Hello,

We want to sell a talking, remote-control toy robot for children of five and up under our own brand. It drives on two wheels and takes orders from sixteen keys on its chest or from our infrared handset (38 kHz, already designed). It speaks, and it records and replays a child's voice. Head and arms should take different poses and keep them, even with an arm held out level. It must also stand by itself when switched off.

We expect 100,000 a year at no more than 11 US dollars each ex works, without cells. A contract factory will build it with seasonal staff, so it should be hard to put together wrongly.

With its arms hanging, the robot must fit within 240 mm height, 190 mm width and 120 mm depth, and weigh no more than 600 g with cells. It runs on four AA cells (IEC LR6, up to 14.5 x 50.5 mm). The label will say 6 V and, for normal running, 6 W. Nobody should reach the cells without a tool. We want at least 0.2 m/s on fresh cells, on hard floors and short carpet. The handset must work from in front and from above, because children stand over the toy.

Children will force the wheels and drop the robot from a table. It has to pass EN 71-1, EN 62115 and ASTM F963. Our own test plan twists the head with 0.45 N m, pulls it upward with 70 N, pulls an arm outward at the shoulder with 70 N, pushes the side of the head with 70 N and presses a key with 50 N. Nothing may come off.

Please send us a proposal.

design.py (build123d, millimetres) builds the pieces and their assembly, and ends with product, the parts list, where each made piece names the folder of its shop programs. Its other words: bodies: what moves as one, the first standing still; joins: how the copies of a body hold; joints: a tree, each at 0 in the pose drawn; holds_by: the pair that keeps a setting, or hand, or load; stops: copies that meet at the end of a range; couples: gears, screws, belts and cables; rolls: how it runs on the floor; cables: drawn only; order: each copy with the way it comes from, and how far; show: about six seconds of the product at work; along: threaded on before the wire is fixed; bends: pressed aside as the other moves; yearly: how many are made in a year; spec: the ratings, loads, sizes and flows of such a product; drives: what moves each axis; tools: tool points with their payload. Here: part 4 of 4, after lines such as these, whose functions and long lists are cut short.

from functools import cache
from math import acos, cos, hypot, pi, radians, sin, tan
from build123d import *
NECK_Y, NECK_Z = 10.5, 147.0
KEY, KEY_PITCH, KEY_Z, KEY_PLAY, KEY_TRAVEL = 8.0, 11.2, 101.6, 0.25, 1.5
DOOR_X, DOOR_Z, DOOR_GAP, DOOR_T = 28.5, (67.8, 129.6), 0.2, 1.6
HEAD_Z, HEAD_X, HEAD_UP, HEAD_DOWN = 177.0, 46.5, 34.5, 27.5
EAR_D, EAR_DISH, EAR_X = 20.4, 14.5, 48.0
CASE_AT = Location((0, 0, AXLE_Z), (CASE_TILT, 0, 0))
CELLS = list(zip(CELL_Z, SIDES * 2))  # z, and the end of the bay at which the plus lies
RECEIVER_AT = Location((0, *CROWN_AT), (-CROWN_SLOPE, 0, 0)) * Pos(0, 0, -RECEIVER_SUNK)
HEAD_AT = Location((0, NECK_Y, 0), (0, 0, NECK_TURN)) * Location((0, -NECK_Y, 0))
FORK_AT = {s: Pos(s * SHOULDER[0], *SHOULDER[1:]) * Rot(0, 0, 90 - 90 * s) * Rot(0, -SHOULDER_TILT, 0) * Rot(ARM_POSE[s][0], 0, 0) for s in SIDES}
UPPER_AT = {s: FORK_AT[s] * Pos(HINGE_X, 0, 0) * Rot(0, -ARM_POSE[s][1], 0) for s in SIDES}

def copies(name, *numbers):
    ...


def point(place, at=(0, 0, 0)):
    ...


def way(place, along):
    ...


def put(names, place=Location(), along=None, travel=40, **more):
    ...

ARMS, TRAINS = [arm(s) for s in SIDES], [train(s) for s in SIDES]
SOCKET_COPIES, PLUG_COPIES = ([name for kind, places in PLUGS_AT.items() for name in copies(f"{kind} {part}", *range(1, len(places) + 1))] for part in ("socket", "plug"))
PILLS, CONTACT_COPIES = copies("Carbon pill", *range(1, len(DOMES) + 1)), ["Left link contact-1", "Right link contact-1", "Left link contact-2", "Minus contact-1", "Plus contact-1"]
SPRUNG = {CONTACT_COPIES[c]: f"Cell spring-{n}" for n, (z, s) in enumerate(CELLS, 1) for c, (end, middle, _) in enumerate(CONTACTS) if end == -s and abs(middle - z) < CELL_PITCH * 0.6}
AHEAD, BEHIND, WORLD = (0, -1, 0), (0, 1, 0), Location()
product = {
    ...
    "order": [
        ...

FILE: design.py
        {"group": "gearbox", "steps": [
            put("Gearbox base-1"),
            *(step for unit in TRAINS for step in unit["order"]),
            put("Gearbox lid-1", CASE_AT, (0, 0, 1)),  # after gears, ratchets and bores are greased
            put(copies("Shell screw", 9, 10, 11, 12), CASE_AT, (0, 0, 1), 25),
        ]},
        put("@gearbox", WORLD, BEHIND, 60),
        *(step for unit in ARMS for step in (unit["order"], put("@" + unit["order"]["group"], WORLD, BEHIND, 20))),
        {"group": "head", "steps": [
            put("Head front-1"),
            put("Visor-1", HEAD_AT, AHEAD, 50),
            put(["Left eye-1", "Right eye-1"], HEAD_AT, BEHIND, 50),
            put("Eye board-1", HEAD_AT, BEHIND),
            put(copies("Shell screw", 15, 16), HEAD_AT, BEHIND),
            put([*copies("Ear cap", 1, 2), "Cable clamp grommet-1"], HEAD_AT, BEHIND, 20),
            {"group": "back of the head", "steps": [put("Head back-1"), put("Crown receiver-1", HEAD_AT * RECEIVER_AT, (0, 0, -1), 12), put("Speaker-1", HEAD_AT, AHEAD, 50), put("Speaker pad-1", HEAD_AT, AHEAD, 50), put("Speaker clamp-1", HEAD_AT, AHEAD, 50), put(copies("Shell screw", 17, 18), HEAD_AT, AHEAD, 50)]},
            put("@back of the head", HEAD_AT, BEHIND, 20),
            put(copies("Shell screw", 13, 14), HEAD_AT, BEHIND, 55),
            put("Neck ring-1", WORLD, (0, 0, -1), 10),  # with silicone grease, as at the shoulders and wrists, so that it slides into its bore and a child can turn it
        ]},
        put("@head", WORLD, BEHIND, 30),
        put(PLUG_COPIES[1:], WORLD, BEHIND, 15),  # the front shell lies open, with both ends of all these leads in it
        {"group": "back", "steps": [
            put("Body back-1"),
            *({"group": f"sprung {plate}", "steps": [put(plate), put(spring, WORLD, (CELLS[n][1], 0, 0), 8)]} for n, (plate, spring) in enumerate(SPRUNG.items())),
            *(put(f"@sprung {name}" if name in SPRUNG else name, WORLD, BEHIND, 45) for name in CONTACT_COPIES),
            put("Power slider-1", WORLD, AHEAD),
            put(["Switch-1", "Switch lever-1"], WORLD, AHEAD),
            put(copies("Short screw", 1, 2), WORLD, AHEAD),
        ]},
        put(PLUG_COPIES[0], WORLD, BEHIND, 15),  # the long battery lead, from the back shell that lies beside the front one
        put("@back", WORLD, BEHIND, 50),
        put(copies("Shell screw", *range(1, 9)), WORLD, BEHIND, 50),
        put(copies("Cell", 1, 2, 3, 4), WORLD, BEHIND),
        put("Screw keeper-1", WORLD, BEHIND, 15),
        put("Battery door-1", path=[[0, 1.1, 1.7], [0, 25, 0]], turn={"at": [0, 30, DOOR_Z[0] + 0.2], "axis": [1, 0, 0], "angle": -4}),
        put("Shell screw-27", WORLD, BEHIND, 15),
    ],
    "show": [
        {"move": {"key 1": KEY_TRAVEL}, "seconds": 0.3},
        {"move": {"key 1": 0}, "light": True, "seconds": 0.3},
        {"move": {"roll": 150, "neck": -45}, "seconds": 1.8},
        {"move": {"left swing": -70, "left lift": 30, "left elbow": 30, "right swing": -35, "right elbow": -50, "right lift": 35, "left wrist": 60, "right wrist": -60}, "seconds": 1.8},
        {"move": {"roll": 0, "neck": 0, "left swing": 0, "left lift": 0, "left elbow": 0, "right swing": 0, "right elbow": 0, "right lift": 0, "left wrist": 0, "right wrist": 0}, "seconds": 1.8},
    ],
    "spec": {
        "grams": 500,
        "volts": 6, "watts": 6, "size": [None, None, 215],
        "loads": [  # a toy's abuse tests: the head is twisted and pulled, an arm is pulled, an ear and a key are pressed
            {"joint": "neck", "newton_metres": 0.45},
            {"on": "Head front-1", "newtons": 70, "way": [0, 0, 1], "at": [0, NECK_Y, NECK_Z + 5]},
            {"on": "Upper arm-1", "newtons": 70, "way": way(FORK_AT[1], (1, 0, 0)), "at": point(UPPER_AT[1])},
            {"on": "Ear cap-1", "newtons": 70, "way": way(HEAD_AT, (-1, 0, 0)), "at": point(HEAD_AT, (EAR_X, NECK_Y, HEAD_Z))},
            {"joint": "key 6", "newtons": 50},
        ],
    },
}
